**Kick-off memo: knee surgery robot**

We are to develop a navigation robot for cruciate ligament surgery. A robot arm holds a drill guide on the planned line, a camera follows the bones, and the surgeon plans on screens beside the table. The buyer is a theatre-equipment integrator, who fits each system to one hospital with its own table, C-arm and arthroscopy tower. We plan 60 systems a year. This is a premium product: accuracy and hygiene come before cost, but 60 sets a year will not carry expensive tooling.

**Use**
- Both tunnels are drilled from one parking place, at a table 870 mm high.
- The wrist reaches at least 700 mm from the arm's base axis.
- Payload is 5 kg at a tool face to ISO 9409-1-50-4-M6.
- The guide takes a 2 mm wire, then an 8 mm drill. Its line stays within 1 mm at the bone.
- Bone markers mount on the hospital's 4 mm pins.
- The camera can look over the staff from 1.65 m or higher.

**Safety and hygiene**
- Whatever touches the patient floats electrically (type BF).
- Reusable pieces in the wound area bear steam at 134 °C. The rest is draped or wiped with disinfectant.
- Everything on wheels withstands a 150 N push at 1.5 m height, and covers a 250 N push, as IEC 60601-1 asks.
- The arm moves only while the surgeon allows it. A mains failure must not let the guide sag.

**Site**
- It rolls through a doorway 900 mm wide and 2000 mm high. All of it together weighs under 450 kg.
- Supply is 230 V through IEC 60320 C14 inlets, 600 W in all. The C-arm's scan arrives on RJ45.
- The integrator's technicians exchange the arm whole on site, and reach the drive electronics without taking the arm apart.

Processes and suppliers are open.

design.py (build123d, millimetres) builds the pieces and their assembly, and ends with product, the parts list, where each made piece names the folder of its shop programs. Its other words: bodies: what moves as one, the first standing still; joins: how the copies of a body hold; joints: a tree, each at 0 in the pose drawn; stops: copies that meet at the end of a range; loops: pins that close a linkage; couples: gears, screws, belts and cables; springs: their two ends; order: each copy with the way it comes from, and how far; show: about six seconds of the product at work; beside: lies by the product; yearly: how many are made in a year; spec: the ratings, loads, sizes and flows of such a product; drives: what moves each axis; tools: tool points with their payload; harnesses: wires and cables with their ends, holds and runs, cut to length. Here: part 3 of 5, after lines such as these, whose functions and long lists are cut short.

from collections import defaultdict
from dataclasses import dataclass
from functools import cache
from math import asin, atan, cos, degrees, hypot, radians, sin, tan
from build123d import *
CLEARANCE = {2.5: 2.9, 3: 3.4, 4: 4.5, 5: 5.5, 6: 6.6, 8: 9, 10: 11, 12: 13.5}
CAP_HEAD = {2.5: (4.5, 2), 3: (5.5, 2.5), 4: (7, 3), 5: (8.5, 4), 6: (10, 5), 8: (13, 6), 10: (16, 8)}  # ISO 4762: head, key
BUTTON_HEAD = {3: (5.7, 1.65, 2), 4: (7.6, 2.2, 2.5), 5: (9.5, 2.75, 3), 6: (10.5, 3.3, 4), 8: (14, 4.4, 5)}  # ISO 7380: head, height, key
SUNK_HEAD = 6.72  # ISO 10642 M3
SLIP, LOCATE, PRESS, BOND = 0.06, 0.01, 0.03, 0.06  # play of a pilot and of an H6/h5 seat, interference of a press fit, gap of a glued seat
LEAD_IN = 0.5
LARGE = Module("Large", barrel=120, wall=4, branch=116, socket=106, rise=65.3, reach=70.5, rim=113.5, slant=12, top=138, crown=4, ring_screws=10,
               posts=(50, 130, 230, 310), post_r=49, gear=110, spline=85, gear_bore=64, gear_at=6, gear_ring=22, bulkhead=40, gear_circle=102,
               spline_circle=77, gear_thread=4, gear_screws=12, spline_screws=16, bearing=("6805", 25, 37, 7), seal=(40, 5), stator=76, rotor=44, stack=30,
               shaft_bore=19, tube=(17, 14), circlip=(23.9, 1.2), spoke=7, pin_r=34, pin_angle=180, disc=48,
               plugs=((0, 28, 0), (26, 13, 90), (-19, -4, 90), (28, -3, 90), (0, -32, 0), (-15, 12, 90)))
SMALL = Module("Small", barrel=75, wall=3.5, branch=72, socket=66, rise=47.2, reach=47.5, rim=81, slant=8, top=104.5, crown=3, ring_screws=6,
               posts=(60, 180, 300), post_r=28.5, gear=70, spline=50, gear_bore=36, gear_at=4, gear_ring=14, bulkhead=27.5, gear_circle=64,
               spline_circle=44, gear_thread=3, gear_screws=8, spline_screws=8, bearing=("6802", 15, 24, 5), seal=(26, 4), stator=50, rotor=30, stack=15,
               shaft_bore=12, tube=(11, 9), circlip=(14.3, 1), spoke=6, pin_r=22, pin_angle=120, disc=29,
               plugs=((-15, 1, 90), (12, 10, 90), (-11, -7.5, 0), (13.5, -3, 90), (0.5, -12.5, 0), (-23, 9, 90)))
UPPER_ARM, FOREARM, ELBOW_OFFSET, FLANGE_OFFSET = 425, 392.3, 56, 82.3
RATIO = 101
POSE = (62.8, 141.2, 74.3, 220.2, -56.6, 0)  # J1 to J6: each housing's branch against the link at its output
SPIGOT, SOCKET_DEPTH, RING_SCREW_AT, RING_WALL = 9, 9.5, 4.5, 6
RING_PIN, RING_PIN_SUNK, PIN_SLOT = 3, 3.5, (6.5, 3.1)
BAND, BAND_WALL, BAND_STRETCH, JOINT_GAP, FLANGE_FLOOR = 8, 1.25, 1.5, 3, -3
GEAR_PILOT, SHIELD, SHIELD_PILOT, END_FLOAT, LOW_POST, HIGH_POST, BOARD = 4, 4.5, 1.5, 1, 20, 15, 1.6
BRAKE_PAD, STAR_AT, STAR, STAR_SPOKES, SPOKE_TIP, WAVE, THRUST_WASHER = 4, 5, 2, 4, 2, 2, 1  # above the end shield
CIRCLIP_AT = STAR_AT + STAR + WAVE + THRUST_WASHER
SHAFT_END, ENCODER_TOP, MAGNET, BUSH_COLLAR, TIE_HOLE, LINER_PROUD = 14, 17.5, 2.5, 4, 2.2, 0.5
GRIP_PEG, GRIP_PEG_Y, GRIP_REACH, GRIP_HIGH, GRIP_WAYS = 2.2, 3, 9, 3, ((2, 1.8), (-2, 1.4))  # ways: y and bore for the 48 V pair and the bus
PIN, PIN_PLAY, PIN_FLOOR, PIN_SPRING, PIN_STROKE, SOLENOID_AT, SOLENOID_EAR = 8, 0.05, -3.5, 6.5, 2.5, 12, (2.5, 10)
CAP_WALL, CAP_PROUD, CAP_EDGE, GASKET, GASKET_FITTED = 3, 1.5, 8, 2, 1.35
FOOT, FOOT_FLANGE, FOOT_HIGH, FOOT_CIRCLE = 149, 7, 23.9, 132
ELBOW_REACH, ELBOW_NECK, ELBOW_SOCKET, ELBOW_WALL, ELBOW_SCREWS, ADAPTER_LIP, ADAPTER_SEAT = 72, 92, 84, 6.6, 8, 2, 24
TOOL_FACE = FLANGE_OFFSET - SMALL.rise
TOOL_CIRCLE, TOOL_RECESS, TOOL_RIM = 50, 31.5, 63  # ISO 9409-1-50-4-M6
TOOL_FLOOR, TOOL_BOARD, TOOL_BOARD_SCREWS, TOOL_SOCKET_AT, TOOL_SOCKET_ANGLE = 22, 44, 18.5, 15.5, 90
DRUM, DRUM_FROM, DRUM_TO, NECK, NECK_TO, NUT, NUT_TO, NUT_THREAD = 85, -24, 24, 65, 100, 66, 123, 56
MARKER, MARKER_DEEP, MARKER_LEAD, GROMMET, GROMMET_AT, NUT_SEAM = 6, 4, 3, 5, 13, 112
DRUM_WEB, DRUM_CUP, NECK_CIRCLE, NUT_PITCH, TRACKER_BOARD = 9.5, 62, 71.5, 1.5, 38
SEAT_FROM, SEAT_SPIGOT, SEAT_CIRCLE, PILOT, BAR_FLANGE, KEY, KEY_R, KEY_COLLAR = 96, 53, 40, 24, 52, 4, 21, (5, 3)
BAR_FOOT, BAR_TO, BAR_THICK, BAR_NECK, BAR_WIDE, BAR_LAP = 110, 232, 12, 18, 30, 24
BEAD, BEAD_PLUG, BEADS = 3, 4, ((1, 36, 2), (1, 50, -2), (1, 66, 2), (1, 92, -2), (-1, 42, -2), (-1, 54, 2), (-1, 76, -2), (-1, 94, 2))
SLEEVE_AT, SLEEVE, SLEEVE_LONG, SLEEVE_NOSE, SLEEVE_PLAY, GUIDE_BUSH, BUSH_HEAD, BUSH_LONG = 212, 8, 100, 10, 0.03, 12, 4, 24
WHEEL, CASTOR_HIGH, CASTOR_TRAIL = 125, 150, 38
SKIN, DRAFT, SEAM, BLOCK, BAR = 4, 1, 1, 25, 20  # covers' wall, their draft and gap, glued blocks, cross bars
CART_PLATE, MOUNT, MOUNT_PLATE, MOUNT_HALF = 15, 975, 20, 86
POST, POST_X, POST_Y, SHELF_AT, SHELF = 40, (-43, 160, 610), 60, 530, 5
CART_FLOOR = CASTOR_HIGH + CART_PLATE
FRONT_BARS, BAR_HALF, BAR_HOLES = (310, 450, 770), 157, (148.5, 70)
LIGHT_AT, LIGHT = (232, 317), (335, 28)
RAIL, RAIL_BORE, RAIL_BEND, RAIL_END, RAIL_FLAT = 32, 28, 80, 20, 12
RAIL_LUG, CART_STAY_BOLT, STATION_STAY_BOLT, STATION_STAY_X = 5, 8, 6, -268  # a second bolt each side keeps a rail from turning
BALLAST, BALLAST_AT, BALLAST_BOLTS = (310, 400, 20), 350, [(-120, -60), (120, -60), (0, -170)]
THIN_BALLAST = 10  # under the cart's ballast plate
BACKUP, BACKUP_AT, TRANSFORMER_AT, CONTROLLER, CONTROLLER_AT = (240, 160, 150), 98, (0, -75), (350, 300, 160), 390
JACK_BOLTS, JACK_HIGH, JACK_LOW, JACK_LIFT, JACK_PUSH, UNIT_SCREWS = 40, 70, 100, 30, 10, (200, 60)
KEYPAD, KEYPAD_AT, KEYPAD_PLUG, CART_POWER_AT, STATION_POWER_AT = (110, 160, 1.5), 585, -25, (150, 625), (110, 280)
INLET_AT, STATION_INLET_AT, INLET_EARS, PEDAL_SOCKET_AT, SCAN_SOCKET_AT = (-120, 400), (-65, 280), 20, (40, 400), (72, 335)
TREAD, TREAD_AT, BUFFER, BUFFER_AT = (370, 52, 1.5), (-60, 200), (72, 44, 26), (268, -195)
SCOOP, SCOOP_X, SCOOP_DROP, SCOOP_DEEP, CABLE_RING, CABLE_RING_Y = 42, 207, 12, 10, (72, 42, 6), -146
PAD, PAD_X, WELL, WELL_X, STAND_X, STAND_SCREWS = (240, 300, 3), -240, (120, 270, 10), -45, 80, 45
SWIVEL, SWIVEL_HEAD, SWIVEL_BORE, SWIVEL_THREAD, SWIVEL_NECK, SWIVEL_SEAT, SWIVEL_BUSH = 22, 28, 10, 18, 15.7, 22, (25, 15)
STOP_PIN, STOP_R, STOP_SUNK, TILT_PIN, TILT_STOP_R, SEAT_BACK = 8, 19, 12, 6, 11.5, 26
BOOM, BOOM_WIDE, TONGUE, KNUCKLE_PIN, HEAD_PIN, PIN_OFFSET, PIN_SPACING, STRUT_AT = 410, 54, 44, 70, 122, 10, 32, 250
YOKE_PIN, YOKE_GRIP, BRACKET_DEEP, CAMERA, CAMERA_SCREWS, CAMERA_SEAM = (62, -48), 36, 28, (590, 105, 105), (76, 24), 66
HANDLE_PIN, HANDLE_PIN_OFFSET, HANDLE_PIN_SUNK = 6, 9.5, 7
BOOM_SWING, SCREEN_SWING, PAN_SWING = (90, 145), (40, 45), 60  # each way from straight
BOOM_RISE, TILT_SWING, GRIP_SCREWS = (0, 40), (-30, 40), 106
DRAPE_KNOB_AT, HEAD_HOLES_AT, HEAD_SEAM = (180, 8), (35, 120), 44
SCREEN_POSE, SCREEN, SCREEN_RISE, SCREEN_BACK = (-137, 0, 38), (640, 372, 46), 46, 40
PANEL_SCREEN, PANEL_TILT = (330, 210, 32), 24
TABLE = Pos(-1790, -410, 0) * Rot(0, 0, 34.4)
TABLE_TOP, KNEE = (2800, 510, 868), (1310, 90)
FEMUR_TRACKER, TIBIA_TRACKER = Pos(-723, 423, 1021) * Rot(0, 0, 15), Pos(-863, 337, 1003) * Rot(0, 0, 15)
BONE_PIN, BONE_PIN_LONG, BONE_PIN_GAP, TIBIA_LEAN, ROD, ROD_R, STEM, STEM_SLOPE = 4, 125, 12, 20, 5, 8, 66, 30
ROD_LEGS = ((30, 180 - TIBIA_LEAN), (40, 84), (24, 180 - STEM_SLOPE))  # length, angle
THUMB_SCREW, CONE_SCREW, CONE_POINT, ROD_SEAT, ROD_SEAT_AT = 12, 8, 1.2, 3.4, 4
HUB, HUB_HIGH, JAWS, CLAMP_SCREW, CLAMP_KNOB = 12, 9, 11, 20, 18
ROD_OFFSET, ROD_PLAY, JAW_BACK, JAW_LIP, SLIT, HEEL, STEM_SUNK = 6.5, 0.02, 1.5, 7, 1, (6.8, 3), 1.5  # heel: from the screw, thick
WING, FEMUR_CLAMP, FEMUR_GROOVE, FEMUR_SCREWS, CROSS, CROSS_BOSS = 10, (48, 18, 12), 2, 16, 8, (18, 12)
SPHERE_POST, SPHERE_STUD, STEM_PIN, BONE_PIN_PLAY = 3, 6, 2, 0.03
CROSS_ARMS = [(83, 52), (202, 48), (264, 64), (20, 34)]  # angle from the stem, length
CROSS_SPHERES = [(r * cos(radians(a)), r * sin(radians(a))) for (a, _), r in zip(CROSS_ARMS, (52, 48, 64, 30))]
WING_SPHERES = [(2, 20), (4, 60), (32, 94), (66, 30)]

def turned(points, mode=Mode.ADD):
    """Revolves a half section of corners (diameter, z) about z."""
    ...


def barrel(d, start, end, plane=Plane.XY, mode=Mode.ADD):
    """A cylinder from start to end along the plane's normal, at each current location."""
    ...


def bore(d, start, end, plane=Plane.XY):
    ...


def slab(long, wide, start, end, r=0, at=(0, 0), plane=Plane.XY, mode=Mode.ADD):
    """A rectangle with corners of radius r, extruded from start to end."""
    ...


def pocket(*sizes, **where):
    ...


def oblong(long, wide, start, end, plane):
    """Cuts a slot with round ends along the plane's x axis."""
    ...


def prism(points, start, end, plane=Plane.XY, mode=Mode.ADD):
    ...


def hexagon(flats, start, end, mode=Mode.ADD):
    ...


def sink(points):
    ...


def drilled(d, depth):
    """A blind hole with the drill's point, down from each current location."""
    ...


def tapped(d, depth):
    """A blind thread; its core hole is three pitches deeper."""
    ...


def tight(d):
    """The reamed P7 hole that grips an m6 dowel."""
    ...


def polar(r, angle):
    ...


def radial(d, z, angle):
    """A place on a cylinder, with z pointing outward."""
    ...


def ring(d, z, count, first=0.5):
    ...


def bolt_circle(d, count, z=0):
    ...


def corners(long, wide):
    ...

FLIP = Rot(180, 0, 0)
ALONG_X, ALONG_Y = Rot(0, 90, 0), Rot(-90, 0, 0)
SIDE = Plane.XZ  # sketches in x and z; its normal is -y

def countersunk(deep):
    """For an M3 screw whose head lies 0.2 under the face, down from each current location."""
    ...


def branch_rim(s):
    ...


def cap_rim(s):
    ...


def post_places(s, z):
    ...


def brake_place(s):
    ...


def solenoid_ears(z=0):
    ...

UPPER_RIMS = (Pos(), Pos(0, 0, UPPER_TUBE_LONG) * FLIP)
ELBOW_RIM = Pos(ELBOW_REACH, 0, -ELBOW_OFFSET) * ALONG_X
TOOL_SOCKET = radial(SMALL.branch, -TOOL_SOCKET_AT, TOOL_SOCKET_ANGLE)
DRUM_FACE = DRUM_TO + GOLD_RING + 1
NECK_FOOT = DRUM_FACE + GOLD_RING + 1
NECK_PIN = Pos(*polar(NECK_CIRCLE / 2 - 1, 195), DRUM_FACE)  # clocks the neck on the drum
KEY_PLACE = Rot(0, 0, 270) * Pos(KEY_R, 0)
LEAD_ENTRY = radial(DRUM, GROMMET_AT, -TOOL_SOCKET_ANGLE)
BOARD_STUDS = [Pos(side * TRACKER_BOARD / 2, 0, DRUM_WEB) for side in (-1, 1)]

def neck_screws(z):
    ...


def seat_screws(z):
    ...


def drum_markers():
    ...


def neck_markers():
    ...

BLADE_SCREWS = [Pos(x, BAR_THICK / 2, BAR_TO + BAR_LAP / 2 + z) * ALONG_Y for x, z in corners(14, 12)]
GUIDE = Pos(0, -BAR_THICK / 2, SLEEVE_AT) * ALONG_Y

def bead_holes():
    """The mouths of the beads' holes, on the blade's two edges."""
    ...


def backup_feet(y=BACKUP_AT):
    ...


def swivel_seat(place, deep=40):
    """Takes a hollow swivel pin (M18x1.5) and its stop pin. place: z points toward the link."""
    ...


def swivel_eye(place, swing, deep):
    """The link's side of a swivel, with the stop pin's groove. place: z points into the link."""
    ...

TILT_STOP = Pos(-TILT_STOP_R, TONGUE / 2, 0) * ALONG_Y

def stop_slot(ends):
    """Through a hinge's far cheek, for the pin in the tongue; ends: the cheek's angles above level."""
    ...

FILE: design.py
def make_screen_bracket():
    """VESA 100."""
    with BuildPart() as piece:
        slab(SCREEN_BACK + SEAT_BACK, 48, 0, SWIVEL_SEAT, at=((SCREEN_BACK - SEAT_BACK) / 2, 0))
        slab(118, 118, SCREEN_BACK - 6, SCREEN_BACK, 9, at=(0, SCREEN_RISE), plane=Plane.YZ)
        swivel_seat(FLIP)
        with Locations(*[(SCREEN_BACK, y, SCREEN_RISE + z) for y, z in corners(100, 100)]):
            bore(CLEARANCE[4], -6, 0, Plane.YZ)
    return piece.part


def make_screen_handle():
    with BuildPart() as piece:
        prism([(-112, 0), (-112, -34, -16), (112, -34, -16), (112, 0), (100, 0), (100, -24, -8), (-100, -24, -8), (-100, 0)], -9, 9, Plane.YZ)
        with Locations((0, -GRIP_SCREWS), (0, GRIP_SCREWS)):
            bore(CLEARANCE[4], -8, 0)
            bore(7.6, -34, -8)
    return piece.part


def knuckle(pin, crown, slot_top):
    """Stands on a swivel and carries one end of the parallelogram. pin: the height of its upper pivot; crown: its upper corners, from the link's side."""
    with BuildPart() as piece:
        prism([(-SEAT_BACK, 0), (PIN_OFFSET + 19, 0), *crown], -TONGUE / 2, TONGUE / 2, SIDE)
        pocket(28.4, slot_top - SWIVEL_SEAT, -14, PIN_OFFSET + 19, 6, at=(0, (slot_top + SWIVEL_SEAT) / 2), plane=Plane.YZ)
        with Locations((PIN_OFFSET, 0, pin)):
            bore(8.2, -TONGUE, TONGUE, SIDE)
        with Locations((PIN_OFFSET, 0, pin - PIN_SPACING)):
            bore(tight(8), -TONGUE, TONGUE, SIDE)
        swivel_seat(FLIP, SWIVEL_SEAT + 2)
    return piece.part


def make_boom_knuckle():
    """The rising link lands on its top when level."""
    pin, front, back = KNUCKLE_PIN, PIN_OFFSET + 19, PIN_OFFSET - 19
    return knuckle(pin, [(front, pin + 20), (back, pin + 20, -24), (back, pin - 12, -9), (-SEAT_BACK, pin - 30, -8)], pin + 30)


HEAD_HOLES = [Pos(-SEAT_BACK, 0, z) * ALONG_X * FLIP for z in HEAD_HOLES_AT]


def make_boom_head():
    """A hook through the holes in its front guides the camera's cable into the hollow pin."""
    with BuildPart() as piece:
        add(knuckle(HEAD_PIN, [(PIN_OFFSET + 19, HEAD_PIN + 19, -19), (-SEAT_BACK, HEAD_PIN + 19, -16)], HEAD_PIN + 10))
        with Locations(*HEAD_HOLES):
            bore(5, -14, 0)
        pocket(TONGUE, 1.6, -SEAT_BACK, 0.8 - SEAT_BACK, at=(0, HEAD_SEAM), plane=Plane.YZ)
    return piece.part


DRAPE_KNOB = Pos(DRAPE_KNOB_AT[0], -BOOM_WIDE / 2, DRAPE_KNOB_AT[1]) * ALONG_Y * FLIP


def make_rising_link():
    with BuildPart() as piece:
        slab(BOOM + 40, 54, -BOOM_WIDE / 2, BOOM_WIDE / 2, 20, at=(BOOM / 2, -3), plane=SIDE)
        pocket(BOOM + 60, TONGUE + 2, -31, 20, at=(BOOM / 2, 0))
        with Locations((0, 0), (BOOM, 0)):
            bore(8.2, -BOOM_WIDE, BOOM_WIDE, SIDE)
        with Locations((STRUT_AT, 0)):
            bore(tight(8), -BOOM_WIDE, BOOM_WIDE, SIDE)
        with Locations(DRAPE_KNOB):
            bore(4, -5, 0)
    return piece.part


def make_lower_link():
    """Keeps the head upright, closes the boom's underside and cradles the gas spring."""
    with BuildPart() as piece:
        slab(BOOM + 20, 20, -13.5, 13.5, 9, at=(BOOM / 2, -1), plane=SIDE)
        slab(BOOM - 80, 20, -TONGUE / 2, TONGUE / 2, at=(BOOM / 2, -1), plane=SIDE)
        pocket(STRUT_AT + 40, 16.4, -8, 9, 8, at=(STRUT_AT / 2, 0))
        pocket(200, 19, -8, 9, 8, at=(STRUT_AT - 78, 0))
        with Locations((0, 0), (BOOM, 0)):
            bore(8.05, -TONGUE, TONGUE, SIDE)
    return piece.part


HANDLE_SEAT = Pos(YOKE_GRIP, 0, YOKE_PIN[1] - 18)
HANDLE_KEY = HANDLE_SEAT * Pos(HANDLE_PIN_OFFSET, 0) * FLIP


def make_camera_yoke():
    """Hangs from the head: z = 0 is its top. A dowel beside the handle's screw takes the twist that pans the camera."""
    x, z = YOKE_PIN
    with BuildPart() as piece:
        prism([(-24, 0), (-24, z - 18), (x + 18, z - 18, -18), (x + 18, z + 18, -17), (x - 14, z + 18, -7), (x - 14, 0, -8)], -TONGUE / 2, TONGUE / 2, SIDE)
        swivel_eye(FLIP * Rot(0, 0, 180), PAN_SWING, 18 - z)
        with Locations((x, 0, z)):
            bore(8.2, -TONGUE, TONGUE, SIDE)
            with Locations(TILT_STOP):
                drilled(tight(TILT_PIN), 10.5)
        with Locations((YOKE_GRIP, 0)):
            bore(CLEARANCE[6], z - 18, 0)
            bore(11, -26, 0)
        with Locations(HANDLE_KEY):
            drilled(tight(HANDLE_PIN), HANDLE_PIN_SUNK)
    return piece.part


def make_camera_bracket():
    """Its origin is the tilt axis."""
    with BuildPart() as piece:
        prism([(BRACKET_DEEP, -18), (BRACKET_DEEP, 18), (-18, 18, -17.9), (-18, -18, -17.9)], -BOOM_WIDE / 2, BOOM_WIDE / 2, SIDE)
        slab(CAMERA_SCREWS[0] + 14, 36, BRACKET_DEEP - 6, BRACKET_DEEP, plane=Plane.YZ)
        pocket(2 * (BRACKET_DEEP - 6), TONGUE + 2, -18, 18)
        bore(8.2, -BOOM_WIDE, BOOM_WIDE, SIDE)
        stop_slot([-end for end in TILT_SWING])
        with Locations(*[(BRACKET_DEEP, y, z) for y, z in corners(*CAMERA_SCREWS)]):
            bore(CLEARANCE[4], -6, 0, Plane.YZ)
    return piece.part

def make_camera_handle():
    rows = [(0, 0, 30), (-20, 0, 40), (-60, 1, 42), (-100, 2, 41), (-125, -3, 43), (-145, -10, 42), (-156, -13, 26)]  # z, y, diameter
    with BuildPart() as piece:
        for z, y, d in rows:
            with BuildSketch(Plane.XY.offset(z)):
                with Locations((0, y)):
                    Circle(d / 2)
        loft()
        bore(7, -14, 0)
        with Locations((HANDLE_PIN_OFFSET, 0)):
            bore(HANDLE_PIN + 0.2, -HANDLE_PIN_SUNK - 1, 0)
    return piece.part


# ================================================================ bone trackers, drawn in x and z
# Their frames are milled from PPSU, which bears steam at 134 C; every thread is cut, and nothing is glued.
def sphere_posts(spots, y):
    with Locations(*[Pos(x, y + SPHERE_POST, z) * ALONG_Y for x, z in spots]):
        barrel(8, -SPHERE_POST, 0)
        tapped(3, SPHERE_STUD + 1)


def femur_screws(z):
    return [Pos(side * FEMUR_SCREWS, 0, z) * FLIP for side in (-1, 1)]


def make_femur_tracker():
    face, floor = WING / 2, WING / 2 - 1.5
    with BuildPart() as piece:
        prism([(-22, 0), (23, 0), (36, 13, -6), (84, 13, -8), (98, 30, -4), (91, 34, -3), (91, 44, -2), (86, 44, -2), (86, 35, -3), (75, 38), (41, 56, -4), (53, 70, -6),
               (44, 103, -6), (33, 111, -4), (-18, 61, -8)], -face, face, SIDE)
        oblong(20, 6, -face, face, Plane(Pos(22, 0, 62) * Location(SIDE)))
        for x in (-12, -1):
            oblong(44, 6, floor, face, Plane(Pos(x, 0, 33) * Location(SIDE) * Rot(0, 0, 87)))
        for facet in ([(8, 28), (72, 33), (29, 54)], [(-2, 69), (45, 70), (33, 103)]):
            prism([(x, z, -3) for x, z in facet], floor, face, SIDE, Mode.SUBTRACT)
        sphere_posts(WING_SPHERES, face)
        with Locations(*femur_screws(0)):
            tapped(3, 9.5)
    return piece.part


FEMUR_LOCKS = [Pos(side * BONE_PIN_GAP / 2, 0, -FEMUR_CLAMP[2] / 2) * ALONG_Y for side in (-1, 1)]


def make_femur_clamp():
    """Thumb screws press the two bone pins against their reamed holes, steel on steel; the frame is screwed into its groove."""
    long, wide, high = FEMUR_CLAMP
    with BuildPart() as piece:
        slab(long, wide, -high, FEMUR_GROOVE, 3)
        pocket(long, WING + 0.2, 0, FEMUR_GROOVE)
        with Locations((-BONE_PIN_GAP / 2, 0), (BONE_PIN_GAP / 2, 0)):
            bore(BONE_PIN + BONE_PIN_PLAY, -high, 0)
        with Locations(*FEMUR_LOCKS):
            bore(4, -wide / 2, wide / 2)
        with Locations(*femur_screws(-high)):
            countersunk(high)
    return piece.part


def make_tibia_tracker():
    """The stem lies along x: it is pressed through the boss and cross-pinned. The second arm is a pair of struts."""
    (long, boss), (upper, braced, lower, short) = CROSS_BOSS, [polar(r, angle) for angle, r in CROSS_ARMS]
    with BuildPart() as piece:
        with BuildSketch(SIDE.offset(-boss / 2)) as cross:
            for tip in (upper, lower, short):
                SlotArc(Edge.make_line((0, 0), tip), 19)
            for root in (Vector(upper) / 4, Vector(lower) / 3):
                SlotArc(Edge.make_line(root, braced), 11)
            window = cross.face().inner_wires()[0].vertices()
            fillet(window + [v for v in cross.face().outer_wire().vertices() if Vector(v).length < 30], 3)
        extrude(amount=-CROSS)
        slab(long, boss, -boss / 2, boss / 2, 2, plane=SIDE)
        bore(ROD - 2 * PRESS, -long / 2, long / 2, Plane.YZ)
        bore(tight(STEM_PIN), -boss / 2, boss / 2)
        sphere_posts(CROSS_SPHERES, boss / 2 + CROSS)
    return piece.part


def make_pin_clamp():
    """Thumb screws hold it on the two bone pins; a cone-point screw locks the tracker's rod in it."""
    with BuildPart() as piece:
        Box(34, 14, 16)
        with Locations((-BONE_PIN_GAP / 2 + 5, 0), (BONE_PIN_GAP / 2 + 5, 0)):
            bore(BONE_PIN + 0.1, -8, 8)
            bore(4, -7, 7, SIDE)
        with Locations(Pos(-17, 0, 0) * ALONG_X * FLIP):
            drilled(ROD + 0.1, 10)
        with Locations((-8 - ROD_SEAT_AT, 0)):
            bore(4, -8, 8)
    return piece.part


JAW_SIDES = (-ROD_OFFSET - ROD / 2 - JAW_BACK, JAW_LIP)
HUB_TOP = -HUB / 2  # the cones of hub and seat have their tip in the middle of the slit
STEM_AT = Pos(0, 0, HUB_TOP - HUB_HIGH / 2)


def make_stem_clamp():
    """One screw shuts its slit on the rod and draws the hub into its cone. Slack, the cross rolls about the rod and swivels about the screw;
    0.5 Nm on the knob holds the roll with 1.6 Nm and the swivel with 0.7 Nm, against 0.04 Nm of weight. The stem stops on the heel."""
    (heel, thick), top, low = HEEL, JAWS / 2, HUB_TOP - HUB_HIGH
    with BuildPart() as piece:
        prism([(-HUB / 2, -top), (heel, -top), (heel, low), (heel + thick, low, -1), (heel + thick, top, -2), (-HUB / 2, top, -2)], -JAW_SIDES[1], -JAW_SIDES[0], SIDE)
        with Locations((0, -ROD_OFFSET)):
            bore(ROD + ROD_PLAY, -HUB, HUB, Plane.YZ)
        pocket(2 * HUB, ROD_OFFSET + JAW_LIP, -SLIT / 2, SLIT / 2, at=(0, (JAW_LIP - ROD_OFFSET) / 2))
        sink([(0, top), (CLEARANCE[4], top), (CLEARANCE[4], -CLEARANCE[4] / 2), (JAWS, -top), (0, -top)])
    return piece.part


def make_stem_hub():
    """Laser welded to the stem."""
    with BuildPart() as piece:
        turned([(4, HUB_TOP - HUB_HIGH), (HUB, HUB_TOP - HUB_HIGH, LEAD_IN), (HUB, HUB_TOP), (HUB / 2, HUB_TOP / 2), (4, HUB_TOP / 2)])
        with Locations(STEM_AT * radial(HUB, 0, 180)):
            drilled(ROD + 0.1, STEM_SUNK)
    return piece.part


STEM_PIN_AT = STEM - HUB / 2 + STEM_SUNK


def make_tracker_stem():
    with BuildPart() as piece:
        barrel(ROD, 0, STEM_PIN_AT + CROSS_BOSS[0] / 2)
        with Locations(radial(ROD, STEM_PIN_AT, 0)):
            bore(tight(STEM_PIN), -ROD - 1, 1)
    return piece.part


def rod_points():
    """From the pin clamp to the stem clamp, in x and z."""
    points = [Vector(0, 0, 0)]
    for long, angle in ROD_LEGS:
        x, z = polar(long, angle)
        points.append(points[-1] + Vector(x, 0, z))
    return points


CONE_SEAT = Rot(0, TIBIA_LEAN, 0) * Pos(-ROD_SEAT_AT, 0, ROD / 2)


def make_tracker_rod():
    """A countersunk cross hole seats the pin clamp's cone screw, so that the tracker goes back as it came off; the upper leg is plain, for the stem clamp."""
    points = rod_points()
    with BuildPart() as piece:
        with BuildLine() as path:
            FilletPolyline(*points, radius=ROD_R)
        with BuildSketch(Plane(points[0], z_dir=points[1])):
            Circle(ROD / 2)
        sweep(path=path.line)
        with Locations(CONE_SEAT):
            sink([(0, 0.3), (ROD_SEAT + 0.6, 0.3), (2, 1 - ROD_SEAT / 2), (2, -ROD - 1), (0, -ROD - 1)])
    return piece.part


# ================================================================ standard parts
def cap_screw(d, long):
    head, key = CAP_HEAD[d]
    with BuildPart() as piece:
        turned([(0, -long), (d, -long, 0.12 * d), (d, 0), (head, 0), (head, d, 0.1 * d), (0, d)])
        hexagon(key, 0.45 * d, d, Mode.SUBTRACT)
    return piece.part


def button_screw(d, long):
    head, high, key = BUTTON_HEAD[d]
    with BuildPart() as piece:
        turned([(0, -long), (d, -long, 0.12 * d), (d, 0), (head, 0), (head, 0.15 * high), (0.91 * head, 0.4 * high), (0.45 * head, high), (0, high)])
        hexagon(key, 0.4 * high, high, Mode.SUBTRACT)
    return piece.part


def sunk_screw(long):
    with BuildPart() as piece:
        turned([(0, -long), (3, -long, 0.3), (3, (3 - SUNK_HEAD) / 2), (SUNK_HEAD, 0), (0, 0)])
        hexagon(2, -1.3, 0, Mode.SUBTRACT)
    return piece.part


def tapping_screw(d, long):
    with BuildPart() as piece:
        turned([(0, -long), (0.2 * d, -long), (d, 0.8 * d - long), (d, 0), (1.9 * d, 0), (1.9 * d, 0.48 * d), (1.24 * d, 0.83 * d), (0, 0.83 * d)])
        hexagon(0.7 * d, 0.38 * d, d, Mode.SUBTRACT)
    return piece.part


def set_screw(d, long):
    with BuildPart() as piece:
        turned([(0, -long), (d, -long, 0.1 * d), (d, 0), (0, 0)])
        hexagon(d / 2, -d / 2, 0, Mode.SUBTRACT)
    return piece.part


def dowel(d, long):
    with BuildPart() as piece:
        turned([(0, 0), (d, 0, 0.1 * d), (d, long, 0.1 * d), (0, long)])
    return piece.part


def diamond_pin(d, long, head):
    """Its head is relieved along x, toward the round pin or pilot."""
    with BuildPart() as piece:
        add(dowel(d, long))
        for side in (-1, 1):
            prism([(side * x * d / 8, y * d / 8) for x, y in ((1, -4), (5, -4), (5, 4), (1, 4), (3, 0))][::side], long - head, long, mode=Mode.SUBTRACT)
    return piece.part


def guide_pin():
    """Pressed in from behind; its collar lies between the seat and the neck, so it can leave neither way."""
    with BuildPart() as piece:
        add(diamond_pin(KEY, 22, 5))
        barrel(KEY_COLLAR[0], 0, KEY_COLLAR[1])
    return piece.part


def thumb_screw(long, point=0.4, knob=11):
    """M4; point: the chamfer that leaves its tip."""
    with BuildPart() as piece:
        turned([(0, -long), (4, -long, point), (4, 0), (7, 0), (7, 3), (knob, 3, 0.5), (knob, 8, 0.5), (0, 8)])
        with PolarLocations(knob / 2 + 0.5, 8):
            bore(2.4, 3, 8)
    return piece.part


def nut(d, flats, high, collar=0):
    with BuildPart() as piece:
        hexagon(flats, 0, high)
        barrel(flats - 1, 0, high + collar)
        bore(d, 0, high + collar)
    return piece.part


def insert(d, long):
    with BuildPart() as piece:
        turned([(d, 0), (d, -long), (d + 1, -long), (d + 1, 0)])
    return piece.part


def standoff(long, stud):
    with BuildPart() as piece:
        hexagon(5, 0, long)
        barrel(3, -stud, 0)
        bore(3, long - 8, long)
    return piece.part


def ribbed_plug(d, knob=0):
    with BuildPart() as piece:
        ribs = [corner for z in (-6, -4, -2) for corner in ((d - 1.5, z), (d + 0.08, z + 0.6), (d + 0.08, z + 1.6), (d - 1.5, z + 1.6))]
        turned([(0, 1), (d - 4, 1), (d - 4, -6), *ribs, (d - 1.5, 0), (d + 4, 0), (d + 4, 4, 2), (0, 4)])
        if knob:
            turned([(0, 4), (knob, 4), (knob, 12, -2), (0, 12)])
    return piece.part


def cable_bush(d):
    with BuildPart() as piece:
        turned([(d - 4, -7, 0.6), (d, -7, 0.6), (d, 0), (d + 2, 0), (d + 2, 1.5), (d - 4, 1.5, 1)])
    return piece.part


def snap_rivet():
    grip = GRIP_HIGH + BOARD
    with BuildPart() as piece:
        turned([(0, 1.2), (4.5, 1.2, -0.8), (4.5, 0), (GRIP_PEG - 0.1, 0), (GRIP_PEG - 0.1, -grip), (GRIP_PEG + 0.7, -grip), (1.6, -grip - 1.5), (0, -grip - 1.5)])
        pocket(0.8, 4, -grip - 1.5, -1)
    return piece.part


def buffer():
    with BuildPart() as piece:
        slab(*BUFFER[:2], 0, BUFFER[2], 10)
        fillet(piece.faces().sort_by(Axis.Z)[-1].edges(), 8)
    return piece.part


def cable_ring():
    long, high, thick = CABLE_RING
    with BuildPart() as piece:
        slab(long, high, -thick / 2 - 1, thick / 2 + 1, 16, at=(0, high / 2), plane=SIDE)
        pocket(long - 2 * thick, high - 2 * thick, -thick, thick, 16 - thick, at=(0, high / 2), plane=SIDE)
        fillet([edge for face in piece.faces().filter_by(Axis.Y) for edge in face.edges()], 0.8)
        barrel(thick, -10, 0)
    return piece.part


def tie_mount():
    with BuildPart() as piece:
        slab(19, 19, 0, 1.2, 2)
        slab(9, 5, 1.2, 4.4)
        pocket(5, 5, 1.2, 3.2)
    return piece.part


def marker():
    with BuildPart() as piece:
        turned([(0, -MARKER_DEEP), (MARKER - BOND, -MARKER_DEEP), (MARKER - BOND, 0.4, -1.2), (0, 0.4)])
    return piece.part


def sphere():
    with BuildPart() as piece:
        with Locations((0, 0, 5)):
            Sphere(11.5 / 2)
        split(bisect_by=Plane.XY)
        barrel(3, -SPHERE_STUD, 0)
    return piece.part


def panel_socket(d, flange, long, high):
    with BuildPart() as piece:
        turned([(0, -long), (d, -long), (d, 0), (flange, 0), (flange, high, 0.4), (0.75 * d, high), (0.75 * d, high - 4), (0, high - 4)])
    return piece.part


def tool_socket():
    with BuildPart() as piece:
        turned([(0, -7), (8, -7), (8, 0), (11, 0), (11, 1.5, 0.4), (8, 1.5), (8, 7.5, 0.4), (5.5, 7.5), (5.5, 1.5), (0, 1.5)])
    return piece.part


PLUG_OUTLET = (16, 0, 14)


def tracker_plug():
    """Its lead leaves along x."""
    with BuildPart() as piece:
        turned([(8, 2), (10.5, 2, 0.4), (10.5, 9, 0.4), (9, 9), (9, 18, -2), (0, 18), (0, 7.5), (8, 7.5)])
        with Locations((0, 0, PLUG_OUTLET[2])):
            barrel(6, 0, PLUG_OUTLET[0], Plane.YZ)
    return piece.part


def grommet():
    with BuildPart() as piece:
        turned([(2.4, -7), (GROMMET + 0.3, -7, 0.5), (GROMMET + 0.3, 0), (7, 0), (7, 1, 0.4), (2.4, 1)])
    return piece.part


# ================================================================ bought units
AXLE = Pos(CASTOR_TRAIL, 0, WHEEL / 2) * ALONG_Y


def castor_stem():
    with BuildPart() as piece:
        barrel(38, CASTOR_HIGH - 4, CASTOR_HIGH)
        barrel(12, CASTOR_HIGH - 22, CASTOR_HIGH + 12)
    return piece.part


def castor_fork():
    with BuildPart() as piece:
        turned([(0, WHEEL + 1), (52, WHEEL + 1), (46, CASTOR_HIGH - 4, -3), (0, CASTOR_HIGH - 4)])
        prism([(-24, WHEEL + 2), (-24, 60, -20), (20, 30, -20), (85, 50, -10), (104, 92, -8), (76, WHEEL + 2, -30)], -13, 13, SIDE)
        prism([(85, 84), (126, 80, -9), (126, 102, -9), (85, 106)], -11, 11, SIDE)
        prism([(88, 100), (102, 98), (102, 120), (92, WHEEL + 2)], -8, 8, SIDE)  # the tab that frees the pedal
        bore(12.1, CASTOR_HIGH - 22, CASTOR_HIGH)
        with Locations(AXLE):
            bore(12.1, -20, 20)
    return piece.part


def castor_wheel():
    half = [(12, 13.2), (30, 13.2), (30, 15), (WHEEL - 16, 15), (WHEEL - 16, 35), (46, 37), (38, 40, -6), (0, 41)]
    with BuildPart() as piece:
        turned(half + [(d, -z, *r) for d, z, *r in half[::-1]])
    return piece.part


def castor_tyre():
    with BuildPart() as piece:
        turned([(WHEEL - 16, 15), (WHEEL, 15, -4), (WHEEL, 35, -4), (WHEEL - 16, 35)])
    return piece.part


def jack_body():
    with BuildPart() as piece:
        barrel(52, -JACK_LOW, JACK_HIGH)
        slab(2 * JACK_BOLTS + 20, 56, 0, 8, 10)
        bore(30.1, -JACK_LOW, 0)
        with Locations((-JACK_BOLTS, 0), (JACK_BOLTS, 0)):
            bore(CLEARANCE[8], 0, 8)
    return piece.part


def jack_foot():
    """Without power, a spanner on its hexagon winds it up."""
    with BuildPart() as piece:
        turned([(0, 0), (52, 0, 2), (52, 12, -4), (30, 16), (30, CART_FLOOR - JACK_LIFT), (0, CART_FLOOR - JACK_LIFT)])
        hexagon(32, 12, 26)
    return piece.part


def unit_case(size):
    """A cased electronic unit with louvres, and four M5 threads underneath."""
    long, wide, high = size
    with BuildPart() as piece:
        slab(long, wide, 0, high, 5)
        with Locations(*corners(*UNIT_SCREWS)):
            bore(5, 0, 10)
        for k in range(-3, 4):
            pocket(6, high / 2, wide / 2 - 2, wide / 2, at=(16 * k, high / 2), plane=SIDE)
    return piece.part


def backup_supply():
    with BuildPart() as piece:
        slab(*BACKUP[:2], 0, BACKUP[2], 6)
        slab(BACKUP[0] + 40, BACKUP[1] - 20, 0, 2, 4)
        with Locations(*backup_feet(0)):
            bore(CLEARANCE[5], 0, 2)
    return piece.part


def transformer():
    with BuildPart() as piece:
        turned([(9, 0), (160, 0, -12), (160, 80, -20), (40, 80, -8), (40, 65), (9, 65)])
    return piece.part


def mains_inlet():
    with BuildPart() as piece:
        slab(28, 48, -36, 0, 3.2)
        slab(2 * INLET_EARS + 10, 54, 0, 3, 5)
        pocket(24, 17, -14, 3, 2, at=(0, -10))
        with Locations((-INLET_EARS, 0), (INLET_EARS, 0)):
            bore(3.2, 0, 3)
    return piece.part


def stop_switch():
    with BuildPart() as piece:
        turned([(0, -45), (21, -45), (21, -14), (22, -14), (22, 0), (56, 0), (52, 7, -2), (14.2, 7), (14.2, -4), (0, -4)])
    return piece.part


def stop_knob():
    with BuildPart() as piece:
        turned([(0, 0), (14, 0), (14, 12), (30, 12), (30, 19, -4), (0, 20)])
    return piece.part


def power_switch():
    with BuildPart() as piece:
        turned([(0, -22), (21, -22), (21, -14), (22, -14), (22, 0), (28, 0), (28, 3, 1), (16.2, 3), (16.2, -5), (0, -5)])
    return piece.part


def power_button():
    with BuildPart() as piece:
        turned([(0, -3), (16, -3), (16, 3, LEAD_IN), (0, 3)])
    return piece.part


def keypad():
    """Jacks down, jacks up, arm to rest, and reset after a stop."""
    long, wide, thick = KEYPAD
    with BuildPart() as piece:
        slab(long - 1, wide - 1, -thick, 0, 5.5)
        slab(18, 8, -6, -thick, at=(0, KEYPAD_PLUG))
        with Locations(*corners(45, 70)):
            barrel(26, 0, 0.6)
    return piece.part


def light_bar():
    with BuildPart() as piece:
        slab(LIGHT[0] + 16, LIGHT[1] + 16, -10, 0, 3)
    return piece.part


def pedal():
    with BuildPart() as piece:
        prism([(-70, 0), (70, 0), (70, 18, -6), (-70, 42, -10)], -45, 45, SIDE)
    return piece.part


def monitor(size, handle=False):
    """Its back lies at x = 0, with VESA 100 threads."""
    wide, high, deep = size
    with BuildPart() as piece:
        slab(wide, high, deep - 24, deep, 12, plane=Plane.YZ)
        slab(wide - 70, high - 50, 0, deep - 24, 30, plane=Plane.YZ)
        pocket(wide - 42, high - 42, deep - 1, deep, plane=Plane.YZ)
        with Locations(*[(0, y, z) for y, z in corners(100, 100)]):
            bore(4, 0, 8, Plane.YZ)
        for y in (-GRIP_SCREWS, GRIP_SCREWS) if handle else ():
            with Locations((deep - 12, y, -high / 2)):
                bore(4, 0, 10)
    return piece.part


def monitor_glass(size):
    with BuildPart() as piece:
        slab(size[0] - 42, size[1] - 42, size[2] - 1, size[2], plane=Plane.YZ)
    return piece.part


PANEL_BACK = Pos(22, 0, 148) * Rot(0, 0, 180) * Rot(0, -PANEL_TILT, 0)


def screen_stand():
    top, low = (PANEL_BACK * Pos(0, 0, 62)).position, (PANEL_BACK * Pos(0, 0, -62)).position
    with BuildPart() as piece:
        prism([(-36, 0), (40, 0), (40, 100), (top.X + 8, top.Z - 4), (top.X, top.Z), (low.X, low.Z), (16, 60, -20), (12, 14, -20), (-36, 10)], -110, 110, SIDE)
        with Locations(*[PANEL_BACK * Pos(0, y, z) * ALONG_X for y, z in corners(100, 100)]):
            bore(CLEARANCE[4], -4, 0)
            bore(9, -60, -4)
        with Locations((0, -STAND_SCREWS), (0, STAND_SCREWS)):
            bore(5, 0, 11)
    return piece.part


def mouse():
    with BuildPart() as piece:
        for z, long, wide in ((0, 56, 31), (12, 56, 31), (24, 44, 25), (32, 16, 10)):
            with BuildSketch(Plane.XY.offset(z)):
                Ellipse(long, wide)
        loft()
    return piece.part


@cache
def camera_shell():
    """Lies along y and looks along x; its back is at x = 0."""
    long, deep, high = CAMERA
    rows = [(0, -6, deep, high), (0.2, -3, deep, high - 2), (0.34, 8, deep - 1, high - 12), (0.44, 22, deep - 3, high - 26), (0.485, 38, deep - 8, high - 46), (0.5, 58, deep - 20, high - 76)]
    with BuildPart() as shell:
        for at, back, front, tall in [(-r[0], *r[1:]) for r in rows[:0:-1]] + rows:
            with BuildSketch(SIDE.offset(at * long)):
                with Locations(((back + front) / 2, 0)):
                    RectangleRounded(front - back, tall, min(front - back, tall) * 0.32)
        loft()
        split(bisect_by=Plane.YZ)
    return shell.part


CAMERA_PANES = {"left": (-222, 112, 62), "middle": (0, 316, 80), "right": (222, 112, 62)}  # y, long, high


def camera_pane(which, mode=Mode.INTERSECT):
    y, long, high = CAMERA_PANES[which]
    with BuildSketch(Plane.YZ.offset(CAMERA[1] - 26)) as pane:
        with Locations((y, 0)):
            Ellipse(long / 2, high / 2) if which == "middle" else RectangleRounded(long, high, high / 2 - 3)
    extrude(pane.sketch, 31, dir=EAST, mode=mode)


def camera_window(which):
    with BuildPart() as piece:
        add(camera_shell())
        camera_pane(which)
        if which == "middle":
            with Locations((0, 0, -22)):
                bore(10, CAMERA[1] - 8, CAMERA[1] + 5, Plane.YZ)  # the aiming laser
    return piece.part


def camera_seam():
    """The groove between the shell's two halves."""
    parting = Plane.YZ.offset(CAMERA_SEAM)
    inside = parting.to_local_coords((camera_shell() & Face.make_rect(2 * CAMERA[0], 2 * CAMERA[2], parting)).faces()[0])
    with BuildSketch(parting) as seam:
        Rectangle(2 * CAMERA[0], 2 * CAMERA[2])
        add(inside.scale(0.985), mode=Mode.SUBTRACT)
    return seam.sketch


def camera_body():
    with BuildPart() as piece:
        add(camera_shell())
        for which in CAMERA_PANES:
            camera_pane(which, Mode.SUBTRACT)
        extrude(camera_seam(), 1, dir=EAST, mode=Mode.SUBTRACT)
        with Locations(*[(0, y, z) for y, z in corners(*CAMERA_SCREWS)]):
            bore(4, 0, 8, Plane.YZ)
    return piece.part


def strut_length(rise):
    return Vector(STRUT_AT * cos(radians(rise)), STRUT_AT * sin(radians(rise)) + PIN_SPACING).length


def gas_spring_rod():
    with BuildPart() as piece:
        barrel(15, -8, 8, SIDE)
        barrel(8, 0, 130)
        barrel(14, 130, 136)
        bore(8.1, -8, 8, SIDE)
    return piece.part


def gas_spring_tube():
    """The boom meets its own stops before the piston ends its stroke."""
    with BuildPart() as piece:
        barrel(15, -8, 8, SIDE)
        barrel(8, 0, 17)
        barrel(18, 17, 160)
        bore(14.1, strut_length(BOOM_RISE[0]) - 138.5, strut_length(BOOM_RISE[1]) - 127.5)
        bore(8.1, 130, 160)
        bore(8.1, -8, 8, SIDE)
    return piece.part


# ================================================================ what the robot works on
def operating_table():
    long, wide, high = TABLE_TOP
    with BuildPart() as piece:
        slab(long - 20, wide - 20, high - 70, high - 3, 40, at=(long / 2, 0))
        slab(330, 260, 100, high - 70, 20, at=(1750, 0))
        slab(1000, 440, 0, 100, 40, at=(1780, 0))
    return piece.part


def table_drape():
    long, wide, high = TABLE_TOP
    with BuildPart() as piece:
        for inset, mode in ((0, Mode.ADD), (3, Mode.SUBTRACT)):
            with BuildSketch(Plane.XY.offset(high - inset)):
                with Locations((long / 2, 0)):
                    RectangleRounded(long - 2 * inset, wide - 2 * inset, 45 - inset)
            extrude(amount=-300, taper=-4, mode=mode)
    return piece.part


def leg():
    rows = [(-400, 22), (-370, 42), (-280, 36), (-150, 46), (-60, 48), (0, 56), (70, 52), (160, 50), (200, 34)]  # along the table, radius
    with BuildPart() as piece:
        for x, r in rows:
            with BuildSketch(Plane.YZ.offset(KNEE[0] + x)):
                with Locations((KNEE[1], TABLE_TOP[2] + r - 4)):
                    Circle(r)
        loft()
        split(bisect_by=Plane.XY.offset(TABLE_TOP[2]))
        with Locations(*[TABLE.inverse() * p for p in bone_pins()]):
            bore(BONE_PIN, 0, BONE_PIN_LONG)
    return piece.part


PIN_CLAMP = TIBIA_TRACKER * Rot(0, TIBIA_LEAN, 0)


def bone_pins():
    gaps = (-BONE_PIN_GAP / 2, BONE_PIN_GAP / 2)
    return [FEMUR_TRACKER * Pos(x, 0, -BONE_PIN_LONG) for x in gaps] + [PIN_CLAMP * Pos(x + 5, 0, 38 - BONE_PIN_LONG) for x in gaps]


# ================================================================ putting it together
PLACES, BODIES = defaultdict(list), defaultdict(list, floor=[])
JOINS, JOINTS, STOPS, LOOPS, COUPLES, SPRINGS, DRIVES = [], [], [], [], [], [], []
UP, DOWN, EAST, WEST, NORTH, SOUTH = (0, 0, 1), (0, 0, -1), (1, 0, 0), (-1, 0, 0), (0, 1, 0), (0, -1, 0)


def point(frame, *at):
    return [round(v, 3) for v in (frame * Pos(*at)).position]


def heading(frame, way=UP):
    return [round(v, 6) for v in ((frame * Pos(*way)).position - frame.position).normalized()]


class Bench:
    """Where something is built, step by step. Places and ways are given in its own frame."""

    def __init__(self, frame=Pos(), body="floor", steps=None):
        self.frame, self.body, self.steps = frame, body, [] if steps is None else steps

    def at(self, frame, body=None):
        """The same bench, seen from another frame."""
        return Bench(frame, body or self.body, self.steps)

    def aside(self):
        return Bench(self.frame, self.body)

    def copy(self, piece, place=Pos(), body=None, **joins):
        PLACES[piece].append(self.frame * place)
        name = f"{piece}-{len(PLACES[piece])}"
        BODIES[body or self.body].append(name)
        for kind, others in joins.items():
            JOINS.extend([name, other, kind] for other in ([others] if isinstance(others, str) else others))
        return name

    def step(self, names, way=UP, travel=60):
        self.steps.append({"put": names, "from": heading(self.frame, way), "travel": travel} if self.steps else {"put": names})

    def put(self, piece, place=Pos(), way=UP, travel=60, body=None, **joins):
        name = self.copy(piece, place, body, **joins)
        self.step([name], way, travel)
        return name

    def drive(self, piece, places, travel=20, body=None, **joins):
        """Screws, pins and the like, each along its own axis; those that go one way share a step."""
        names, ways = [self.copy(piece, place, body, **joins) for place in places], defaultdict(list)
        for name, place in zip(names, places):
            ways[tuple(heading(place))].append(name)
        for way, alike in ways.items():
            self.step(alike, way, travel)
        return names

    def take(self, other, name, way=UP, travel=60):
        self.steps.append({"group": name, "steps": other.steps})
        self.step(["@" + name], way, travel)


def joint(name, kind, on, moves, frame, way=UP, **words):
    JOINTS.append({"name": name, "type": kind, "on": on, "moves": moves, "at": point(frame, 0, 0, 0), "axis": heading(frame, way), **words})


def stops(name, ends, *between):
    STOPS.extend({"joint": name, "at": end, "between": list(between)} for end in ends)


# ---------------------------------------------------------------- the arm's frames
SIZES = (LARGE, LARGE, LARGE, SMALL, SMALL, SMALL)
CARRIERS = ("shoulder", "upper arm", "upper arm", "forearm", "wrist 1", "wrist 2")  # the body that each housing belongs to
OUTPUTS = ("floor", "shoulder", "forearm", "wrist 1", "wrist 2", "tool")
AXES = ("base", "shoulder", "elbow", "wrist 1", "wrist 2", "wrist 3")


def arm_frames():
    """Each module's housing and output."""
    turn = [Rot(0, 0, angle) for angle in POSE]
    outputs = [Pos(0, 0, MOUNT + FOOT_HIGH)]
    housings = [outputs[0] * turn[0]]
    outputs.append(housings[0] * branch_rim(LARGE))
    housings.append(outputs[1] * turn[1])
    links = (Pos(UPPER_ARM, 0, 0) * Rot(0, 0, 180), Pos(FOREARM, 0, SMALL.rise - ELBOW_OFFSET) * Rot(0, 180, 0), branch_rim(SMALL).inverse(), branch_rim(SMALL).inverse())
    last = housings[1]
    for link, angle in zip(links, turn[2:]):
        housings.append(last * link)
        outputs.append(last := housings[-1] * angle)
    return housings, outputs


HOUSING_AT, OUTPUT_AT = arm_frames()
TOOL = OUTPUT_AT[5] * Pos(0, 0, -TOOL_FACE) * FLIP
MODULE_PARTS = [{} for _ in SIZES]


def pin_spigot(bench, spigot, d, rim=Pos()):
    bench.drive("Dowel 3x6", [rim * radial(d - 2 * RING_PIN_SUNK, -RING_SCREW_AT, 0)], press=spigot)


def build_module(k):
    """Every screw in a module takes thread-locker; glued seats take retaining compound, which lets go when warmed.
    The rotor goes in on a mandrel through its shaft, which keeps it off the stator and takes the thrust when the cam and the front bearing are pressed on."""
    s, axis, out, parts = SIZES[k], AXES[k], OUTPUTS[k], MODULE_PARTS[k]
    bench, fast, pin_body, size = Bench(HOUSING_AT[k], CARRIERS[k]), f"{axis} rotor", f"{axis} brake pin", s.name + " "
    turn, deck, brake = HOUSING_AT[k].inverse() * OUTPUT_AT[k], Pos(0, 0, s.deck), brake_place(s)
    case = parts["housing"] = bench.put(size + "housing")
    bench.put(size + "shaft seal", Pos(0, 0, s.bulkhead), DOWN, press=case)
    parts["stator"] = bench.put(size + "stator", Pos(0, 0, s.stator_at), UP, 90, glue=case)

    def bearing(on, z, way, body):
        on.step([on.copy(size + "bearing outer", Pos(0, 0, z), body), on.copy(size + "bearing inner", Pos(0, 0, z), fast, press=shaft)], way, 25)

    aside = Bench(bench.frame, fast)
    shaft = aside.put(size + "motor shaft")
    magnets = aside.put(size + "rotor", Pos(0, 0, s.stator_at), DOWN, 90, glue=shaft)
    bearing(aside, s.rear_bearing, UP, CARRIERS[k])
    bench.take(aside, fast, UP, 140)
    bench.put(size + "preload spring", Pos(0, 0, s.rear_bearing + s.bearing[3]))
    bench.put(size + "end shield")
    parts["low posts"] = bench.drive("Standoff M3x20", post_places(s, s.deck), 60)

    gear = [bench.copy(size + "flexspline"), bench.copy(size + "circular spline", turn, out), bench.copy(size + "wave generator", body=fast, press=shaft)]
    bench.step(gear, DOWN)
    long_screw, short_screw = ("Cap screw M4x30", "Cap screw M4x16") if s is LARGE else ("Cap screw M3x20", "Cap screw M3x14")
    bench.drive(long_screw, [p * FLIP for p in bolt_circle(s.gear_circle, s.gear_screws, s.bulkhead - s.gear_ring)], 50)

    bearing(bench, s.front_bearing, DOWN, out)
    aside = Bench(OUTPUT_AT[k], out)
    flange = parts["flange"] = aside.put(size + "output flange")
    sleeve = aside.put(size + "cable tube", press=flange)
    parts["liner"] = aside.put(size + "tube liner", travel=120, glue=sleeve)
    aside.put(size + "slide ring", way=DOWN)
    pin_spigot(aside, flange, s.socket)
    bench.take(aside, f"{axis} output", DOWN, 130)
    bench.drive(short_screw, [turn * p * FLIP for p in bolt_circle(s.spline_circle, s.spline_screws, FLANGE_FLOOR)], 30, out)

    bench.put(size + "friction ring", body=fast, glue=shaft)
    star = bench.put(size + "brake star", Rot(0, 0, s.pin_angle) * deck * Pos(0, 0, STAR_AT), body=f"{axis} clutch")
    wave = bench.put(size + "clutch spring", deck * Pos(0, 0, STAR_AT + STAR), body=fast)
    bench.put(size + "thrust washer", deck * Pos(0, 0, CIRCLIP_AT - THRUST_WASHER), body=fast)
    bench.put(size + "circlip", deck * Pos(0, 0, CIRCLIP_AT), body=fast, snap=shaft)  # keeps the spring that sets the clutch: 2.2 Nm large, 0.3 Nm small
    bench.put(size + "code disc", deck, body=fast, glue=shaft)
    bench.put(size + "magnet ring", deck * Pos(0, 0, ENCODER_TOP - MAGNET), body=out, glue=sleeve)

    spring = bench.put("Brake spring", brake * Pos(0, 0, PIN_FLOOR))
    bench.drive("Spacer 8", [brake * p for p in solenoid_ears(BRAKE_PAD)], 50)
    aside = bench.aside()
    coil, plunger = aside.copy("Solenoid", brake), aside.copy("Solenoid plunger", brake, pin_body)
    aside.step([coil, plunger])
    aside.put("Brake pin", brake, DOWN, 20, pin_body, glue=plunger)
    bench.take(aside, f"{axis} solenoid")
    bench.drive("Cap screw M2.5x16", [brake * p for p in solenoid_ears(SOLENOID_AT + 2.5)], 45)
    parts["solenoid"], parts["board"] = coil, bench.put(size + "drive board", Pos(0, 0, s.board_at))
    parts["bush"] = bench.put(size + "tube bush", Pos(0, 0, s.board_at), glue=parts["board"])
    parts["grip"] = bench.put("Wire grip", Pos(s.grip_at, 0, s.board_at + BOARD))
    bench.drive("Snap rivet", [Pos(s.grip_at, y, s.board_at + BOARD + GRIP_HIGH) for y in (-GRIP_PEG_Y, GRIP_PEG_Y)], snap=parts["board"])
    parts["high posts"] = bench.drive("Standoff M3x15", post_places(s, s.board_at + BOARD), 30)

    on, moves = (out, CARRIERS[k]) if k < 2 else (CARRIERS[k], out)
    joint(axis, "hinge", on, moves, bench.frame, range=[-360, 360])  # the controller stops the elbow 160 degrees from straight, before the wrist meets the upper arm
    joint(fast, "hinge", CARRIERS[k], fast, bench.frame * Pos(0, 0, s.rear_bearing))
    joint(f"{axis} clutch", "hinge", fast, f"{axis} clutch", bench.frame * deck * Pos(0, 0, STAR_AT), holds_by=[wave, star])
    joint(pin_body, "slide", CARRIERS[k], pin_body, bench.frame * brake, range=[0, PIN_STROKE])
    stops(pin_body, (0, PIN_STROKE), plunger, coil)
    SPRINGS.append({"copy": spring, "from": [CARRIERS[k], point(bench.frame * brake, 0, 0, PIN_FLOOR)], "to": [pin_body, point(bench.frame * brake, 0, 0, PIN_FLOOR + PIN_SPRING)]})
    COUPLES.append({"follows": fast, "drive": axis, "ratio": -RATIO if k < 2 else RATIO, "between": [gear[2], gear[0 if k < 2 else 1]], "unit": True})
    rated, peak = (108, 150) if s is LARGE else (11, 28)  # the gears' limits; at 80 and 60 % efficiency the motors give 109 and 11.5 Nm rated
    DRIVES.append({"joint": axis, "by": [parts["stator"], magnets], "rated": rated, "peak": peak, "speed": 180, "brake": True})
    DRIVES.append({"joint": pin_body, "by": [coil, plunger], "rated": 2, "peak": 3, "speed": 100})
    return bench


def fasten(bench, rim, body, d, count, band_name, link):
    """The ring of radial screws, and the band over them."""
    here = bench.at(rim, body)
    here.drive("Sunk screw M3x10" if d > SMALL.branch else "Sunk screw M3x8", ring(d - 0.4, -RING_SCREW_AT, count), 12)
    bench.steps.append({"put": [here.copy(band_name, Pos(0, 0, -BAND), press=link)], "in_place": "opened"})  # stretched on over the link

def build_arm(cart):
    """The arm is built, wired and calibrated on its foot, and goes onto the cart as a unit; the base is turned to free each bolt for the key."""
    def couple(k, rim, body, link, on):
        fasten(on, rim, body, SIZES[k].branch, SIZES[k].ring_screws, SIZES[k].name + " band", link)

    bench, parts = Bench(Pos(0, 0, MOUNT)), MODULE_PARTS
    foot = bench.put("Foot")
    bench.drive("Cap screw M8x16", bolt_circle(FOOT_CIRCLE, 4, FOOT_FLANGE), 50)
    pair = build_module(0)
    pair.at(OUTPUT_AT[1]).take(build_module(1), "shoulder module")
    couple(1, OUTPUT_AT[1], "shoulder", parts[0]["housing"], pair)
    bench.take(pair, "base and shoulder")
    couple(0, OUTPUT_AT[0], "floor", foot, bench)

    rim = HOUSING_AT[1] * branch_rim(LARGE)
    aside = Bench(rim, "upper arm")
    upper = aside.put("Upper tube")
    for end in UPPER_RIMS:
        pin_spigot(aside, upper, LARGE.socket, end)
    bench.at(rim).take(aside, "upper tube")
    couple(1, rim, "upper arm", parts[1]["housing"], bench)
    rim = HOUSING_AT[2] * branch_rim(LARGE)
    bench.at(rim).take(build_module(2), "elbow module", DOWN)
    couple(2, rim, "upper arm", parts[2]["housing"], bench)

    pipe = Bench(OUTPUT_AT[2] * ELBOW_RIM, "forearm")
    fore, wrist = pipe.put("Forearm tube"), pipe.at(HOUSING_AT[3] * branch_rim(SMALL))
    pin_spigot(pipe, fore, ELBOW_SOCKET)
    pin_spigot(wrist, wrist.put("Wrist adapter", way=DOWN, glue=fore), SMALL.socket)
    aside = Bench(OUTPUT_AT[2], "forearm")
    elbow = aside.put("Elbow")
    aside.take(pipe, "forearm tube", EAST)
    fasten(aside, pipe.frame, "forearm", ELBOW_NECK, ELBOW_SCREWS, "Elbow band", elbow)
    bench.at(OUTPUT_AT[2]).take(aside, "forearm", DOWN)
    couple(2, OUTPUT_AT[2], "forearm", elbow, bench)
    for k in (3, 4, 5):
        rim = HOUSING_AT[k] * branch_rim(SMALL)
        bench.at(rim).take(build_module(k), AXES[k] + " module", DOWN, 30)
        couple(k, rim, CARRIERS[k], parts[k]["housing"], bench)

    bench.at(OUTPUT_AT[5], "tool").put("Wire bung", Pos(0, 0, FLANGE_FLOOR), DOWN, 20, press=parts[5]["liner"])
    aside, studs = Bench(OUTPUT_AT[5], "tool"), [Pos(x, 0, -TOOL_FLOOR) for x in (-TOOL_BOARD_SCREWS, TOOL_BOARD_SCREWS)]
    flange = aside.put("Tool flange")
    aside.drive("Tool socket", [TOOL_SOCKET])
    aside.drive("Spacer 3", studs, 30)
    aside.put("Tool board", Pos(0, 0, 3 - TOOL_FLOOR))
    aside.drive("Cap screw M2.5x8", [p * Pos(0, 0, 3 + BOARD) for p in studs], 30)
    bench.at(OUTPUT_AT[5]).take(aside, "tool flange", DOWN, 30)
    couple(5, OUTPUT_AT[5], "tool", flange, bench)

    for s, frame, body in zip(SIZES, HOUSING_AT, CARRIERS):
        here = bench.at(frame, body)
        here.put(s.name + " gasket", cap_rim(s), travel=45)
        here.put(s.name + " cap", travel=45)
        here.drive("Button screw M3x8", post_places(s, s.cap_seat + CAP_WALL))

    for pin, side in (("Dowel 8x20", -1), ("Diamond pin", 1)):
        cart.drive(pin, [Pos(side * FOOT_CIRCLE / 2, 0, MOUNT - 13)], 50, press="Mount plate-1")
    cart.take(bench, "arm")


def build_tool(bench):
    here, sunk = bench.at(TOOL, "tool"), Pos(0, 0, -0.2)
    aside = here.aside()
    drum = aside.put("Tracker drum")
    aside.drive("Dowel 6x14", [Pos(TOOL_CIRCLE / 2, 0, 7) * FLIP], 30, press=drum)
    aside.drive("Dowel 3x6", [NECK_PIN * Pos(0, 0, -RING_PIN_SUNK)], press=drum)
    aside.drive("Infrared marker", drum_markers(), glue=drum)
    aside.drive("Tracker grommet", [LEAD_ENTRY], press=drum)
    aside.drive("Spacer 3", BOARD_STUDS, 30)
    aside.put("Tracker board", Pos(0, 0, DRUM_WEB + 3))
    aside.drive("Cap screw M2.5x8", [p * Pos(0, 0, 3 + BOARD) for p in BOARD_STUDS], 30)
    here.take(aside, "tracker drum")
    here.drive("Cap screw M6x16", bolt_circle(TOOL_CIRCLE, 4, DRUM_WEB), 45)
    here.at(OUTPUT_AT[5]).drive("Tracker plug", [TOOL_SOCKET])
    here.put("Gold ring", Pos(0, 0, DRUM_TO), glue=drum)

    seat, aside = here.aside(), here.aside()
    seat.put("Guide pin", KEY_PLACE * Pos(0, 0, SEAT_FROM - KEY_COLLAR[1]), DOWN, 30, press=seat.put("Guide seat"))
    neck = aside.put("Tracker neck")
    aside.put("Gold ring", Pos(0, 0, DRUM_FACE + 1), DOWN, glue=neck)
    aside.drive("Infrared marker", neck_markers(), glue=neck)
    aside.take(seat, "guide seat")
    aside.drive("Sunk screw M3x20", [p * sunk for p in seat_screws(BAR_FOOT)], 30)
    here.take(aside, "tracker neck")
    here.drive("Cap screw M3x14", neck_screws(NECK_FOOT + 1.5))

    plate, aside = here.aside(), here.aside()
    blade = plate.put("Guide blade")
    plate.drive("Bead", [p * Pos(0, 0, -BEAD_PLUG - BEAD / 2) for p in bead_holes()], press=blade)
    plate.drive("Bead plug", bead_holes(), press=blade)
    bar = aside.put("Guide bar")
    aside.put("Hand nut", travel=170)
    bush = aside.put("Guide bush", GUIDE, SOUTH, press=bar)
    aside.take(plate, "guide blade", SOUTH)
    aside.drive("Sunk screw M3x12", [p * sunk for p in BLADE_SCREWS])
    here.take(aside, "guide bar", travel=20)
    sleeve = here.put("Drill sleeve", GUIDE * Pos(0, 0, -BUSH_HEAD), SOUTH, SLEEVE_LONG + 10, "drill sleeve")
    lock, = here.drive("Thumb screw", [radial(SLEEVE + 2 * THUMB_SCREW, SLEEVE_AT, 180)])
    joint("drill sleeve", "slide", "tool", "drill sleeve", TOOL * GUIDE * Pos(0, 0, BAR_THICK), DOWN, range=[0, SLEEVE_LONG + 2], comes_out=True, holds_by=[lock, sleeve])
    stops("drill sleeve", [0], sleeve, bush)


# ---------------------------------------------------------------- carts
def fit_castors(bench, castors):
    for x, y, angle in castors:
        place, name = Pos(x, y, 0) * Rot(0, 0, angle), f"castor {len(PLACES['Castor stem']) + 1}"
        unit = [bench.copy("Castor stem", place), bench.copy("Castor fork", place, name), bench.copy("Castor wheel", place * AXLE, name + " wheel")]
        bench.step(unit + [bench.copy("Castor tyre", place * AXLE * side, name + " wheel") for side in (Pos(), FLIP)], DOWN, 20)
        joint(name, "hinge", "floor", name, bench.frame * place * Pos(0, 0, CASTOR_HIGH - 10))
        joint(name + " wheel", "hinge", name, name + " wheel", bench.frame * place * AXLE)


def fit_cover(bench, piece, place, blocks, screw, grip, way, travel, block="Cover block", extras=None):
    """A cover with its glued blocks, screwed from inside through grip mm of the frame."""
    aside = bench.aside()
    cover = aside.put(piece, place)
    for spot in blocks:
        aside.put(block, spot, heading(spot), 30, glue=cover)
    if extras:
        extras(aside)
    bench.take(aside, piece.lower(), way, travel)
    bench.drive(screw, [spot * Pos(0, 0, grip) for spot in blocks], 35)


def fit_rail(bench, name, place, stay, half, end_bolt, stay_bolt):
    ends = [place * Pos(0, side * half, 0) * Rot(0, -90, 0) * Rot(0, 0, side * 90) for side in (-1, 1)]
    lugs = [stay * Rot(0, 0, angle) * Location(SIDE.offset(half - RAIL / 2 - RAIL_LUG)) for angle in (0, 180)]
    aside = bench.aside()
    loop = aside.put(name, place)
    aside.drive("Rail end", ends, 30, weld=loop)
    for spot in lugs:
        aside.put(name + " lug", spot, heading(spot, DOWN), 20, weld=loop)
        bench.put(name + " stay", spot * FLIP, heading(spot), 80)
    bench.drive(name + " spacer", [end * Pos(BAR_HALF - half, 0, 0) * ALONG_X for end in ends], 80)
    bench.take(aside, name.lower(), heading(place, EAST), 500)
    bench.drive(end_bolt, [end * Pos(5, 0, 0) * ALONG_X for end in ends], 120)
    bench.drive(stay_bolt, [spot * Pos(0, 0, RAIL_LUG) for spot in lugs], 120)


def fit_unit(bench, piece, place, way, travel):
    bench.put(piece, place * Pos(0, 0, SHELF), way, travel)
    bench.drive("Button screw M5x12", [place * Pos(*p) * FLIP for p in corners(*UNIT_SCREWS)])


def fit_power(bench, name, place, thin_plate=False):
    """Ballast, with the isolating transformer and the backup supply on it; gives the places of its bolts."""
    aside, top = bench.aside(), place * Pos(0, 0, thin_plate * THIN_BALLAST + BALLAST[2])
    if thin_plate:
        aside.put("Thin ballast plate", place)
    aside.put("Ballast plate", top * Pos(0, 0, -BALLAST[2]))
    aside.put("Transformer", top * Pos(*TRANSFORMER_AT))
    aside.drive("Cap screw M8x80", [top * Pos(*TRANSFORMER_AT, 65)], 100)
    aside.put("Backup supply", top * Pos(0, BACKUP_AT))
    aside.drive("Button screw M5x12", [top * Pos(*p, 2) for p in backup_feet()])
    bench.take(aside, name, NORTH, 520)
    return [top * Pos(*p) for p in BALLAST_BOLTS]


def fit_inlet(bench, place):
    bench.drive("Mains inlet", [place], 50)
    bench.drive("Button screw M3x12", [place * Pos(x, 0, 3) for x in (-INLET_EARS, INLET_EARS)])
    bench.drive("Lock nut M3", [place * Pos(x, 0, -SKIN) * FLIP for x in (-INLET_EARS, INLET_EARS)], 45)
